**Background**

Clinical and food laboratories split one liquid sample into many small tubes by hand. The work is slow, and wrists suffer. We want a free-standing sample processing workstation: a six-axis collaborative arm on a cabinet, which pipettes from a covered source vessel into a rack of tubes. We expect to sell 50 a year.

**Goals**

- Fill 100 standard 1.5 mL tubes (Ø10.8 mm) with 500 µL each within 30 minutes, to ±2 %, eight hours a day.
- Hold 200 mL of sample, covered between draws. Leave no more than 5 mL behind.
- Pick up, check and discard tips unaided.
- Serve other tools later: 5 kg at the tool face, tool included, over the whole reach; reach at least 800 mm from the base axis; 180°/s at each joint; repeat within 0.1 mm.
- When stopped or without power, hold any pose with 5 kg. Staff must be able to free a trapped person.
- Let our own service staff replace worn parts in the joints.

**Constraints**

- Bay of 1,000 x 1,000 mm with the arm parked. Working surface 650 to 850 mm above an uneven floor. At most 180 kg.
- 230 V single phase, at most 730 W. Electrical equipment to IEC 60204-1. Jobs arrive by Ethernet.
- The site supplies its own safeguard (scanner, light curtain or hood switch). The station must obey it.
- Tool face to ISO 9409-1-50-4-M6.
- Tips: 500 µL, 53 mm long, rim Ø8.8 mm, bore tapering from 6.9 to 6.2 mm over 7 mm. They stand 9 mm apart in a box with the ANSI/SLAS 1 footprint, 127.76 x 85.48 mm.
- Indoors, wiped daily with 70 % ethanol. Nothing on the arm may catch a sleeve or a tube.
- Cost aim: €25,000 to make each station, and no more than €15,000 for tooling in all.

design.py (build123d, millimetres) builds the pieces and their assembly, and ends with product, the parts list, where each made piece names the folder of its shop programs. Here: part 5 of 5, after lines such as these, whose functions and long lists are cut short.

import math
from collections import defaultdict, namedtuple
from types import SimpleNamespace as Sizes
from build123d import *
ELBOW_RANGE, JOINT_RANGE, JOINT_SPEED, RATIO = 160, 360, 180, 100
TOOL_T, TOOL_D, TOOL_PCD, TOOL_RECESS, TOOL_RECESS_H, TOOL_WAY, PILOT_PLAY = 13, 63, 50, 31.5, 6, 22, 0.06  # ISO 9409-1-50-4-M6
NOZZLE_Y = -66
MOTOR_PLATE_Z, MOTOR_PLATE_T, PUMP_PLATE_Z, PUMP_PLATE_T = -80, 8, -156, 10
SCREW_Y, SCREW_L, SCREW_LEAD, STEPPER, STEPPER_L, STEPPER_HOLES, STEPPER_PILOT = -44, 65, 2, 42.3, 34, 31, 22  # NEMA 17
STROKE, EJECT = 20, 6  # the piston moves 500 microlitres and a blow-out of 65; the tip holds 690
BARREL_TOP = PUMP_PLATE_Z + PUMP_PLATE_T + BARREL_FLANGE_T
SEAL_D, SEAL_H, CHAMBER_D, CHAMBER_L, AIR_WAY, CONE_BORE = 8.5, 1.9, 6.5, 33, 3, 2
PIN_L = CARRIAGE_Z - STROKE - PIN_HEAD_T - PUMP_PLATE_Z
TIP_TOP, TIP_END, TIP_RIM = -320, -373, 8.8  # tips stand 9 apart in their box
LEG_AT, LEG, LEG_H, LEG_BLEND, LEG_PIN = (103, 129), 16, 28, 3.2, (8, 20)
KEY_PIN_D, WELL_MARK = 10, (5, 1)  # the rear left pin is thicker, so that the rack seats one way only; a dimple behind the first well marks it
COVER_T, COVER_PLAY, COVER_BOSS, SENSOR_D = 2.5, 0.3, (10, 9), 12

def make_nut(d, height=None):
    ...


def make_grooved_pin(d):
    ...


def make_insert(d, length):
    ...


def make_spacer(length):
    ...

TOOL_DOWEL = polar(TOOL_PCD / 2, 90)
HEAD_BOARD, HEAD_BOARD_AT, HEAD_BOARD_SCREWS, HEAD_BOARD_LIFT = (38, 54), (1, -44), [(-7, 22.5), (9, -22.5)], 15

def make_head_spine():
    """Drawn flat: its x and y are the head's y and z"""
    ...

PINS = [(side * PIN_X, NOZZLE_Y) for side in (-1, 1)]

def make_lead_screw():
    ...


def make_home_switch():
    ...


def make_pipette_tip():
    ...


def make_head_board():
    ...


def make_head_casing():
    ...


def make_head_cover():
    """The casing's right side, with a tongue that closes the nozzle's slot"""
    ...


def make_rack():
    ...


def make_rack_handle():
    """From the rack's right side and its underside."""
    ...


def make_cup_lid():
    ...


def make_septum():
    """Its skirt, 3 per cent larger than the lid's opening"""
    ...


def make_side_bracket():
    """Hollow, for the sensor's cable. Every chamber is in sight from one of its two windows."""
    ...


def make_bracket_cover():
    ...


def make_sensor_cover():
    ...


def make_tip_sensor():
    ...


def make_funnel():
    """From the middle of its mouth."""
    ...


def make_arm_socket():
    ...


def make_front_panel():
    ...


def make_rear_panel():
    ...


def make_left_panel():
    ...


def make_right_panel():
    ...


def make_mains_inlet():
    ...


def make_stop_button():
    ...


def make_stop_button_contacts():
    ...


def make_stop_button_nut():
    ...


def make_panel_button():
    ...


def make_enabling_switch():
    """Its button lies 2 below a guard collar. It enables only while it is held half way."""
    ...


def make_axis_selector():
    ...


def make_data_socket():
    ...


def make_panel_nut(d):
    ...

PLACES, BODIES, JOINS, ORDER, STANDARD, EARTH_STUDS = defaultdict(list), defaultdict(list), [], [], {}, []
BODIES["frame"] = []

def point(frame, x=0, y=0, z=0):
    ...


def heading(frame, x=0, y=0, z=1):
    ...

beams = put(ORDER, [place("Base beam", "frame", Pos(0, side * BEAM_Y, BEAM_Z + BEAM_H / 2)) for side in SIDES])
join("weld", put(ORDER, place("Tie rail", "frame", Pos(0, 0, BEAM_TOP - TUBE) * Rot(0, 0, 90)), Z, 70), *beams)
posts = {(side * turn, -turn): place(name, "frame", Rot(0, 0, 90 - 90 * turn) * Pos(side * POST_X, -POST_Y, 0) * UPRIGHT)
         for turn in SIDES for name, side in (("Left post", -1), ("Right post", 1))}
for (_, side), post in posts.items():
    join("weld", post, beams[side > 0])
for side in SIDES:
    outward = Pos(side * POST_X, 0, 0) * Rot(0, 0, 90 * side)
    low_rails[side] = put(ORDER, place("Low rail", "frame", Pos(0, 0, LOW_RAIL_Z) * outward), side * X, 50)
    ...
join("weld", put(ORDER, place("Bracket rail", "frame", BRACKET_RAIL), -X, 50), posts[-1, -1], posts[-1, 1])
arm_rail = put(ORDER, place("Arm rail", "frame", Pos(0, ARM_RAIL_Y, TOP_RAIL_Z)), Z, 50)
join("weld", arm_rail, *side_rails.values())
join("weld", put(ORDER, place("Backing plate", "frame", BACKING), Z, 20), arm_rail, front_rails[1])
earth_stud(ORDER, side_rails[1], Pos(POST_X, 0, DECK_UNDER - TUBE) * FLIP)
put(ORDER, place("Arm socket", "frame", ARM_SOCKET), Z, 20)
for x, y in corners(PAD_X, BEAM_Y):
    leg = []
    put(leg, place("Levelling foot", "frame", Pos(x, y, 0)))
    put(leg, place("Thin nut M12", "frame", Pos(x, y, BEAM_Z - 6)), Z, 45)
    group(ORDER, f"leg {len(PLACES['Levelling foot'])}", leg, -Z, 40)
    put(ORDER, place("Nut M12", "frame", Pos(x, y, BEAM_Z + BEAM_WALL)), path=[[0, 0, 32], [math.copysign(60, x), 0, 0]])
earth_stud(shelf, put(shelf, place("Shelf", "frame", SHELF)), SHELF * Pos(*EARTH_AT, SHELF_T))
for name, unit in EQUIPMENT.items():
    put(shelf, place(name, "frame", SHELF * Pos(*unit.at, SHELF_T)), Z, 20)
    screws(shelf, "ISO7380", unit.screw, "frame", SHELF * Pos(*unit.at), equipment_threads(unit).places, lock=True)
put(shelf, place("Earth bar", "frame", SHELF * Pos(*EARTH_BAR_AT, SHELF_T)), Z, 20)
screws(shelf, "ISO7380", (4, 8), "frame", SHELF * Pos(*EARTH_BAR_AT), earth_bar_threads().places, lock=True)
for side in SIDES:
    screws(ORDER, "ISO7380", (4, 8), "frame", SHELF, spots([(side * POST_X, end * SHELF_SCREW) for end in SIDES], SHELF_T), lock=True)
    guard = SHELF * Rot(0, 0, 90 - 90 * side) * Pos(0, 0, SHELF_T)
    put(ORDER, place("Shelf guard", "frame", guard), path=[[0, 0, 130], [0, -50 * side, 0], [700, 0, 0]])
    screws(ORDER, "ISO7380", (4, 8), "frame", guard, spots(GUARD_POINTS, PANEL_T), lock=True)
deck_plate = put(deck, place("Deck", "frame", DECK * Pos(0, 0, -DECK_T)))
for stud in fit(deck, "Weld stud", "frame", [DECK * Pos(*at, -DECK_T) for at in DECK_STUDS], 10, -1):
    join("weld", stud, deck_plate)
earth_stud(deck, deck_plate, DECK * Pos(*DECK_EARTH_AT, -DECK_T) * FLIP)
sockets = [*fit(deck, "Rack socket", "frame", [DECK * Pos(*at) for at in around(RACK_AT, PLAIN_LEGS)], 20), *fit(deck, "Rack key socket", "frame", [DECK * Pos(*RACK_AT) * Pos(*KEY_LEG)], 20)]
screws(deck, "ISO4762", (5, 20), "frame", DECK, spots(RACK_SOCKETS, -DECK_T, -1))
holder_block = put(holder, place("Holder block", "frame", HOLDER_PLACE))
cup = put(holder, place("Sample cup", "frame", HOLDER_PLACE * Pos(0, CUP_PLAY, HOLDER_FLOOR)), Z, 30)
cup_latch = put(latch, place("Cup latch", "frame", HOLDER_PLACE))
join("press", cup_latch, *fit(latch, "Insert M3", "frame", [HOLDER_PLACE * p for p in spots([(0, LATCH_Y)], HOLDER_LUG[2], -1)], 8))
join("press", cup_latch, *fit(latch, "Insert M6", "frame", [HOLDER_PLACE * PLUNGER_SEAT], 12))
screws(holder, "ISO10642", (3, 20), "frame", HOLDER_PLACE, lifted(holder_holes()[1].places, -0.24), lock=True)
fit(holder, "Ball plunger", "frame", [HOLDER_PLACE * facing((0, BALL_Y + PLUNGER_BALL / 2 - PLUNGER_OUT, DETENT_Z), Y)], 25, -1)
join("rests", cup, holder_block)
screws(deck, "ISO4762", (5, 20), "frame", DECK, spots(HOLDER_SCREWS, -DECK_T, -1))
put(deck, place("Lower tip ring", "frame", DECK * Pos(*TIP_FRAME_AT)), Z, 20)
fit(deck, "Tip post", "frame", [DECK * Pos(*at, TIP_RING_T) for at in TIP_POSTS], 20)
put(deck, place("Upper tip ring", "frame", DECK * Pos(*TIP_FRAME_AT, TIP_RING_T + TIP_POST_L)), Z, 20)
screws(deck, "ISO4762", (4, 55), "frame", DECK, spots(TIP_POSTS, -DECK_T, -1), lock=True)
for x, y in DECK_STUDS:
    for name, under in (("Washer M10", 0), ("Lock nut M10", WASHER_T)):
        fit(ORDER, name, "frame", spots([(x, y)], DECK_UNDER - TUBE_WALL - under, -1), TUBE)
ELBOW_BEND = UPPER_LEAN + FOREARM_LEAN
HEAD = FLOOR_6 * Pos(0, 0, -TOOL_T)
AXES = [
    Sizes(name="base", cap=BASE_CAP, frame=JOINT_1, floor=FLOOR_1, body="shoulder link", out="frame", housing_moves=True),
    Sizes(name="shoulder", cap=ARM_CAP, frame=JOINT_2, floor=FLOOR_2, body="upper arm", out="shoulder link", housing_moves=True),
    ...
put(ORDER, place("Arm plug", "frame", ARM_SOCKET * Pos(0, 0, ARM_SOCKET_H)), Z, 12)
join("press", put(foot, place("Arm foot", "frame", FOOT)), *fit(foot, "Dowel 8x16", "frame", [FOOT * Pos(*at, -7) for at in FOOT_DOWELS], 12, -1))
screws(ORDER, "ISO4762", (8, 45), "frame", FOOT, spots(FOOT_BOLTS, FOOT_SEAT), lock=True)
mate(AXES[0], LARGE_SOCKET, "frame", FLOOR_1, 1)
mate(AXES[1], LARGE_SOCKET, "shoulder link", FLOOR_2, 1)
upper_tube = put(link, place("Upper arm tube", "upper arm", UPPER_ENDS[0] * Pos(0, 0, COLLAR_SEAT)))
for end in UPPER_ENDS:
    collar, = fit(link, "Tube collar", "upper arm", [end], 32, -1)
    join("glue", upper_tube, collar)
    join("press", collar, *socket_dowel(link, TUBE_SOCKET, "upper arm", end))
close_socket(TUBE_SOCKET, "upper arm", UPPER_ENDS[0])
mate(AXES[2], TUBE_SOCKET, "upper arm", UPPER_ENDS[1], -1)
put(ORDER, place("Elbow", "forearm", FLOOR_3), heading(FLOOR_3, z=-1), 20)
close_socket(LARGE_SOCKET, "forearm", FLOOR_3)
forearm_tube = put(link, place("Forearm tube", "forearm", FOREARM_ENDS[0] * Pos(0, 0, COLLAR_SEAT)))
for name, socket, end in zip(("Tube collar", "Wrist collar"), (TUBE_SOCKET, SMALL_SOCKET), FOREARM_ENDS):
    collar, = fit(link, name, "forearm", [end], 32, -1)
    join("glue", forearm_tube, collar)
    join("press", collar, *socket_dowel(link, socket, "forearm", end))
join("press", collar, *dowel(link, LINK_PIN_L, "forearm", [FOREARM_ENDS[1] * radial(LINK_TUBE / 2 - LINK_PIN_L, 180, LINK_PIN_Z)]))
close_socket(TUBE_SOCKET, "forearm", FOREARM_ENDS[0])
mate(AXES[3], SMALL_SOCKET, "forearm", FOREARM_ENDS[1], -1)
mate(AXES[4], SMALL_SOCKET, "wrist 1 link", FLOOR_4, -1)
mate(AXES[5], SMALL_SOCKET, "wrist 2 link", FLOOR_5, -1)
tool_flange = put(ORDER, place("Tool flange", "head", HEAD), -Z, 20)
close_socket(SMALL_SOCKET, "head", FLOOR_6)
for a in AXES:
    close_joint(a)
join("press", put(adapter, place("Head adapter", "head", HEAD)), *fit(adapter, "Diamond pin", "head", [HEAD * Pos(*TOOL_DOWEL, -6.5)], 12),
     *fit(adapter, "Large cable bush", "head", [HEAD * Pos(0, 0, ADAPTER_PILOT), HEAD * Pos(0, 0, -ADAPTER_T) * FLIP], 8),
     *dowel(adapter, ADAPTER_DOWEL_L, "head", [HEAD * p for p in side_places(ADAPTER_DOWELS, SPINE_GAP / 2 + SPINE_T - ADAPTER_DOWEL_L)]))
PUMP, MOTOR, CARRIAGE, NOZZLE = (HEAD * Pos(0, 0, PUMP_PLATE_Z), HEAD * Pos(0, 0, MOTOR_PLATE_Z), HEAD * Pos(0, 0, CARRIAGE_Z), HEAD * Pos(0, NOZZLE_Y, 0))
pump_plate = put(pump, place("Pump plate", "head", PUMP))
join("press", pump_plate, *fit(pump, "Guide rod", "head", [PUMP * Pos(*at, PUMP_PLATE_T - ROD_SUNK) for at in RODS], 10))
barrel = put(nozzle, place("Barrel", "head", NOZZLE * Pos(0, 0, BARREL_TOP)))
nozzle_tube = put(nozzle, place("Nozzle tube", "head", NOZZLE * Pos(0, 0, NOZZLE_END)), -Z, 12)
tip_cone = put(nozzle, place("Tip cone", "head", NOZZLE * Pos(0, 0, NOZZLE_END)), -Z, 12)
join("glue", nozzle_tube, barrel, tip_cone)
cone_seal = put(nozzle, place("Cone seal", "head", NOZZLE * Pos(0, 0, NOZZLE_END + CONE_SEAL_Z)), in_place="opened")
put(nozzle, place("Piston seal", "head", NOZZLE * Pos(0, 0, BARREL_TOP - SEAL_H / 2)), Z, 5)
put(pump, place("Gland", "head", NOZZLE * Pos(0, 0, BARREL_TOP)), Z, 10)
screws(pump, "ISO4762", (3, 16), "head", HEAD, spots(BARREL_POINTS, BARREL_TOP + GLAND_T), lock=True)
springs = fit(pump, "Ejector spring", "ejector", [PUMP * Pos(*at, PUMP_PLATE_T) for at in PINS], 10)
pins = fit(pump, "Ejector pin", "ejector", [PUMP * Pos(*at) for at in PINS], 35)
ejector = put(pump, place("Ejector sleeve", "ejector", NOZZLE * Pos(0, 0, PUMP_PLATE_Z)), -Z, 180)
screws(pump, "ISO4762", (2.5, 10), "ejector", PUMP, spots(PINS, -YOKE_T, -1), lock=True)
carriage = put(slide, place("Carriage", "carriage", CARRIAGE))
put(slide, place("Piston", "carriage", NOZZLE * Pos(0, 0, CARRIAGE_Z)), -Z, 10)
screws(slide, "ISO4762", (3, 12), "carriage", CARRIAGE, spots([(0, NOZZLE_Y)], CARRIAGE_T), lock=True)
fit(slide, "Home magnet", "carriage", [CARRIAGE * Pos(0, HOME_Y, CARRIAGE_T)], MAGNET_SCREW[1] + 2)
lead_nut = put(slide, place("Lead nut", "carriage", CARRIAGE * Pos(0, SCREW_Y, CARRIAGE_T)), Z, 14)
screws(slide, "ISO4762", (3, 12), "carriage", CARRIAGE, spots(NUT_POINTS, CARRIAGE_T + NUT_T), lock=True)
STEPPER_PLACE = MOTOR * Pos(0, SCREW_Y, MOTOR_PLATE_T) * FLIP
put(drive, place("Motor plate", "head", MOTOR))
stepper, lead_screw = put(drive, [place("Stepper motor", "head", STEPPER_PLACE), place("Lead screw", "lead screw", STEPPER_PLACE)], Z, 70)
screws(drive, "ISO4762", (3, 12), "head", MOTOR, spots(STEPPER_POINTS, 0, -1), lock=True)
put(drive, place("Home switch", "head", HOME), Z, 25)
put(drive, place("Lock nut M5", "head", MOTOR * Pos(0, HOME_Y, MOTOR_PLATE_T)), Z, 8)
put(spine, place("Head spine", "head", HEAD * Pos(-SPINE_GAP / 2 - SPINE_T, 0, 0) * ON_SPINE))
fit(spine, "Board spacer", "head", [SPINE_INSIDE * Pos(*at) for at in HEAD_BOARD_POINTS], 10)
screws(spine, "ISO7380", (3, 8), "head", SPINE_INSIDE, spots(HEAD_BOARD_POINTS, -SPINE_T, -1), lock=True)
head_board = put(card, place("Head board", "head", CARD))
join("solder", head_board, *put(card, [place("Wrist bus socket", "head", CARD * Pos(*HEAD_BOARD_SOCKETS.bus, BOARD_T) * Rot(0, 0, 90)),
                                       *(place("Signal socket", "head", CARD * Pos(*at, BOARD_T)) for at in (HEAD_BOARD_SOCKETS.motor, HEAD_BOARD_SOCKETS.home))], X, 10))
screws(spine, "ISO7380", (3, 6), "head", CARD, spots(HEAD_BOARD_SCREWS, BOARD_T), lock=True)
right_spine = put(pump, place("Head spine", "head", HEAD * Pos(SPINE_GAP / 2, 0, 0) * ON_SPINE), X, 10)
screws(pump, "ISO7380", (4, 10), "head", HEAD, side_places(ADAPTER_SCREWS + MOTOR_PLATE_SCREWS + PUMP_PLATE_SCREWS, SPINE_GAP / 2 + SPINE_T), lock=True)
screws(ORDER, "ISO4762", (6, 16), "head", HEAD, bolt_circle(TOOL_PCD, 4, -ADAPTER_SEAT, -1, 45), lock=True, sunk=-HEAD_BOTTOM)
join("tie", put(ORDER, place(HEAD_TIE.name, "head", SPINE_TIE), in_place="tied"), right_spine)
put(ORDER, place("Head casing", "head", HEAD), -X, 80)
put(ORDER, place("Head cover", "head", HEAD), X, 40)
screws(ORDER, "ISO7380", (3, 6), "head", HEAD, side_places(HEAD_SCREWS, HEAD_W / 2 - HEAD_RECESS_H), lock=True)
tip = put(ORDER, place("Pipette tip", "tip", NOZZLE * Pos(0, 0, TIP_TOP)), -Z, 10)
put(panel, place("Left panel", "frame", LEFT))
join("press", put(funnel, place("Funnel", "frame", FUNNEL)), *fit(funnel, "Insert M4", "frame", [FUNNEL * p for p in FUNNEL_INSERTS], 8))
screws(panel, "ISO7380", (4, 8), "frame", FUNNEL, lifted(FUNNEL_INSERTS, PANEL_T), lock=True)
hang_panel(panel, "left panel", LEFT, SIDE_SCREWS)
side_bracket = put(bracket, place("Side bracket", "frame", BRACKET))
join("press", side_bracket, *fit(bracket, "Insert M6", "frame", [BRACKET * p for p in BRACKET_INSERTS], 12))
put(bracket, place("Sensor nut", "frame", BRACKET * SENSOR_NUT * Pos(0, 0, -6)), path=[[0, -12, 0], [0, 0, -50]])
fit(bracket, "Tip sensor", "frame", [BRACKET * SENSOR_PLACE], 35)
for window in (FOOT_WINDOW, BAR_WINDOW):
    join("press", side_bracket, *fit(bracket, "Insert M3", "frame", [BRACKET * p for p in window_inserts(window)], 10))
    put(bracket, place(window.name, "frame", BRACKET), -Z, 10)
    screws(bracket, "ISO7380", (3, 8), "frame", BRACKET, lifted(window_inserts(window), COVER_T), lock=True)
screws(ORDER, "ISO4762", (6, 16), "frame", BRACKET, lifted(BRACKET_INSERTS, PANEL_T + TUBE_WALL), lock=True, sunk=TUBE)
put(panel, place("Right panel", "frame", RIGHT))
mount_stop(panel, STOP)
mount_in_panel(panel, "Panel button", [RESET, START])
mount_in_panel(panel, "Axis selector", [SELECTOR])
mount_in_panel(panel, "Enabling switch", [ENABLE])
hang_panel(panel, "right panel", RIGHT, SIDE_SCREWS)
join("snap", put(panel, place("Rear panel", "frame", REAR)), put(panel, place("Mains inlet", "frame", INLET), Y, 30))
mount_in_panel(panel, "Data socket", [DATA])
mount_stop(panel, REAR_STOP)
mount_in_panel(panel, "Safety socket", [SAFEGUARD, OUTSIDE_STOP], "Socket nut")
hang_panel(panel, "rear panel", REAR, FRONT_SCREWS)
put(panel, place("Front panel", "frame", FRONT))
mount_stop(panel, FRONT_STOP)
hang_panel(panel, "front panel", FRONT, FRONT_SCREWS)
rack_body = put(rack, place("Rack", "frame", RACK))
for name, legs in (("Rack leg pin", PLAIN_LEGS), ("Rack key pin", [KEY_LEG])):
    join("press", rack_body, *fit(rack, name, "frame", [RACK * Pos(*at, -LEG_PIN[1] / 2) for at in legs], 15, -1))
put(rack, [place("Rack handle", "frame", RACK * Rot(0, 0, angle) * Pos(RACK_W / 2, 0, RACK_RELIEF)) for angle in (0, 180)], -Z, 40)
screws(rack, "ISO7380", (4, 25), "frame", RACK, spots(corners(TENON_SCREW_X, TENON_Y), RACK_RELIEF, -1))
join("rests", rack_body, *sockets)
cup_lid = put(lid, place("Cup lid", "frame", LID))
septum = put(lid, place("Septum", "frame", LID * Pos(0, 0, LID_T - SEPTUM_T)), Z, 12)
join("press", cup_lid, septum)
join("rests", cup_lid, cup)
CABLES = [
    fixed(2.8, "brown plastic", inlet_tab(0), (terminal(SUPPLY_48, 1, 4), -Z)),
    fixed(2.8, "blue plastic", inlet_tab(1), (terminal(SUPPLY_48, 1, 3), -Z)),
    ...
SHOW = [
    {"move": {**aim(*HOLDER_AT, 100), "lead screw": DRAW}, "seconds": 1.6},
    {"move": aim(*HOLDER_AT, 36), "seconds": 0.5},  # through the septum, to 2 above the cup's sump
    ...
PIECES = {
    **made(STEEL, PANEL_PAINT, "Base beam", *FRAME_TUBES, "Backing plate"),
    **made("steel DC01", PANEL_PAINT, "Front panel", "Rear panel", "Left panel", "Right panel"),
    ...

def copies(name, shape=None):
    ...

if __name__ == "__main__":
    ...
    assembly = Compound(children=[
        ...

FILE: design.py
        *copies("Lead screw", make_lead_screw()),  # Lead screw
        *copies("Home switch", make_home_switch()),  # Home switch
        *copies("Lock nut M5", make_nut(5)),  # Lock nut M5
        *copies("Head spine", make_head_spine()),  # Head spine
        *copies("Board spacer", make_spacer(HEAD_BOARD_LIFT)),  # Board spacer
        *copies("Head board", make_head_board()),  # Head board
        *copies("Head casing", make_head_casing()),  # Head casing
        *copies("Head cover", make_head_cover()),  # Head cover
        *copies("Pipette tip", make_pipette_tip()),  # Pipette tip
        *copies("Left panel", make_left_panel()),  # Left panel
        *copies("Funnel", make_funnel()),  # Funnel
        *copies("Insert M4", make_insert(4, 6)),  # Insert M4
        *copies("Side bracket", make_side_bracket()),  # Side bracket
        *copies("Tip sensor", make_tip_sensor()),  # Tip sensor
        *copies("Sensor nut", make_nut(SENSOR_D, 6)),  # Sensor nut
        *copies("Bracket cover", make_bracket_cover()),  # Bracket cover
        *copies("Sensor cover", make_sensor_cover()),  # Sensor cover
        *copies("Right panel", make_right_panel()),  # Right panel
        *copies("Emergency stop button", make_stop_button()),  # Emergency stop button
        *copies("Stop button nut", make_stop_button_nut()),  # Stop button nut
        *copies("Stop button contacts", make_stop_button_contacts()),  # Stop button contacts
        *copies("Panel button", make_panel_button()),  # Panel button
        *copies("Data socket", make_data_socket()),  # Data socket
        *copies("Enabling switch", make_enabling_switch()),  # Enabling switch
        *copies("Axis selector", make_axis_selector()),  # Axis selector
        *copies("Panel nut", make_panel_nut(22)),  # Panel nut
        *copies("Safety socket", make_arm_socket()),  # Safety socket
        *copies("Socket nut", make_panel_nut(16)),  # Socket nut
        *copies("Rear panel", make_rear_panel()),  # Rear panel
        *copies("Mains inlet", make_mains_inlet()),  # Mains inlet
        *copies("Front panel", make_front_panel()),  # Front panel
        *copies("Rack", make_rack()),  # Rack
        *copies("Rack leg pin", make_grooved_pin(LEG_PIN[0])),  # Rack leg pin
        *copies("Rack key pin", make_grooved_pin(KEY_PIN_D)),  # Rack key pin
        *copies("Rack handle", make_rack_handle()),  # Rack handle
        *copies("Cup lid", make_cup_lid()),  # Cup lid
        *copies("Septum", make_septum()),  # Septum
        *copies("Button screw M3x5 with thread lock"),  # Button screw M3x5 with thread lock
        *copies("Button screw M3x6 with thread lock"),  # Button screw M3x6 with thread lock
        *copies("Button screw M3x8 with thread lock"),  # Button screw M3x8 with thread lock
        *copies("Button screw M4x10 with thread lock"),  # Button screw M4x10 with thread lock
        *copies("Button screw M4x25"),  # Button screw M4x25
        *copies("Button screw M4x6 with thread lock"),  # Button screw M4x6 with thread lock
        *copies("Button screw M4x8 with thread lock"),  # Button screw M4x8 with thread lock
        *copies("Countersunk screw M3x10 with thread lock"),  # Countersunk screw M3x10 with thread lock
        *copies("Countersunk screw M3x20 with thread lock"),  # Countersunk screw M3x20 with thread lock
        *copies("Countersunk screw M4x12 with thread lock"),  # Countersunk screw M4x12 with thread lock
        *copies("Countersunk screw M4x16 with thread lock"),  # Countersunk screw M4x16 with thread lock
        *copies("Socket screw M1.6x6 with thread lock"),  # Socket screw M1.6x6 with thread lock
        *copies("Socket screw M2.5x10 with thread lock"),  # Socket screw M2.5x10 with thread lock
        *copies("Socket screw M2.5x8 with thread lock"),  # Socket screw M2.5x8 with thread lock
        *copies("Socket screw M2x6 with thread lock"),  # Socket screw M2x6 with thread lock
        *copies("Socket screw M3x10 with thread lock"),  # Socket screw M3x10 with thread lock
        *copies("Socket screw M3x12 with thread lock"),  # Socket screw M3x12 with thread lock
        *copies("Socket screw M3x16 with thread lock"),  # Socket screw M3x16 with thread lock
        *copies("Socket screw M3x8 with thread lock"),  # Socket screw M3x8 with thread lock
        *copies("Set screw M3x4 with thread lock"),  # Set screw M3x4 with thread lock
        *copies("Set screw M4x6 with thread lock"),  # Set screw M4x6 with thread lock
        *copies("Socket screw M4x12 with thread lock"),  # Socket screw M4x12 with thread lock
        *copies("Socket screw M4x20 with thread lock"),  # Socket screw M4x20 with thread lock
        *copies("Socket screw M4x55 with thread lock"),  # Socket screw M4x55 with thread lock
        *copies("Socket screw M5x20"),  # Socket screw M5x20
        *copies("Socket screw M6x16 with thread lock"),  # Socket screw M6x16 with thread lock
        *copies("Socket screw M8x45 with thread lock"),  # Socket screw M8x45 with thread lock
    ])

    product = {
        "name": "Cobot arm sample processing workstation",
        "yearly": 50,
        "pieces": PIECES,
        "bodies": dict(BODIES),
        "joins": JOINS,
        # The ranges are the arm's own. In the station the controller keeps it off the cabinet and off itself.
        "joints": [
            *({"name": a.name, "type": "hinge", "on": a.out if a.housing_moves else a.body, "moves": a.body if a.housing_moves else a.out, "at": point(a.frame), "axis": heading(a.frame),
               "range": [-ELBOW_RANGE - ELBOW_BEND, ELBOW_RANGE - ELBOW_BEND] if a.name == "elbow" else [-JOINT_RANGE, JOINT_RANGE]} for a in AXES),
            *({"name": f"{a.name} rotor", "type": "hinge", "on": a.body, "moves": f"{a.name} rotor", "at": point(a.frame, z=a.cap.housing.joint.wall_at), "axis": heading(a.frame)} for a in AXES),
            {"name": "piston", "type": "slide", "on": "head", "moves": "carriage", "at": point(CARRIAGE, y=SCREW_Y), "axis": [0, 0, -1], "range": [0, STROKE + EJECT]},
            {"name": "lead screw", "type": "hinge", "on": "head", "moves": "lead screw", "at": point(STEPPER_PLACE), "axis": [0, 0, -1], "range": [-360 * (STROKE + EJECT) / SCREW_LEAD, 0]},
            {"name": "ejector", "type": "slide", "on": "head", "moves": "ejector", "at": point(PUMP, y=NOZZLE_Y), "axis": [0, 0, -1], "range": [0, EJECT]},
            {"name": "tip", "type": "slide", "on": "head", "moves": "tip", "at": point(NOZZLE, z=TIP_TOP), "axis": [0, 0, -1], "range": [0, 12], "comes_out": True, "holds_by": [tip, cone_seal]},
        ],
        "couples": [
            *({"follows": f"{a.name} rotor", "drive": a.name, "ratio": RATIO if a.housing_moves else -RATIO, "between": [a.generator, a.output], "unit": True} for a in AXES),
            {"follows": "piston", "drive": "lead screw", "ratio": -SCREW_LEAD / 360, "between": [lead_nut, lead_screw]},
        ],
        "followers": [{"joint": "ejector", "between": [pins[0], carriage], "toward": -1}, {"joint": "tip", "between": [tip, ejector], "pushed": True}],
        "bends": [[septum, tip]],
        "springs": [{"copy": spring, "from": ["head", point(PUMP, *at, PUMP_PLATE_T)], "to": ["ejector", point(PUMP, *at, PIN_L)]} for spring, at in zip(springs, PINS)],
        # Torque and speed don't come together: the large joints give 60 N m at top speed and their peak up to 110 degrees a second, the stepper its torque when slow
        "drives": [
            *({"joint": a.name, "by": [a.stator, a.rotor], "rated": a.cap.housing.joint.rated, "peak": a.cap.housing.joint.peak, "speed": JOINT_SPEED, "brake": True} for a in AXES),
            {"joint": "lead screw", "by": [stepper, lead_screw], "rated": 0.15, "peak": 0.26, "speed": 3600},
        ],
        "tools": [{"on": tool_flange, "at": point(HEAD), "payload_kg": 5}],
        "cables": CABLES,
        "order": ORDER,
        "show": SHOW,
        # The mass is an estimate: 25 kg of arm, with head, cabinet and fixtures. The watts are both supplies' intake at full load.
        "spec": {"grams": 130000, "volts": 230, "watts": 730,
                 "flows": [{"of": "air", "bar": 0.1, "in": point(NOZZLE, z=BARREL_TOP - CHAMBER_L + 1), "out": point(NOZZLE, z=TIP_END + 1), "bore": 0.9}]},
        "tolerances": {
            "Tool flange": {"general": "ISO 2768-mK", "datums": [[TOOL_PCD / 2, 0, 0], [TOOL_RECESS / 2, 0, 3]], "features": [{"at": [*TOOL_DOWEL, 3], "size": "H7", "position": 0.03}]},
            "Head adapter": {"general": "ISO 2768-mK", "datums": [[TOOL_PCD / 2, 0, 0], [(TOOL_RECESS - PILOT_PLAY) / 2, 0, 2]], "features": [{"at": [*TOOL_DOWEL, -3], "size": "JS7", "position": 0.03}]},
        },
    }
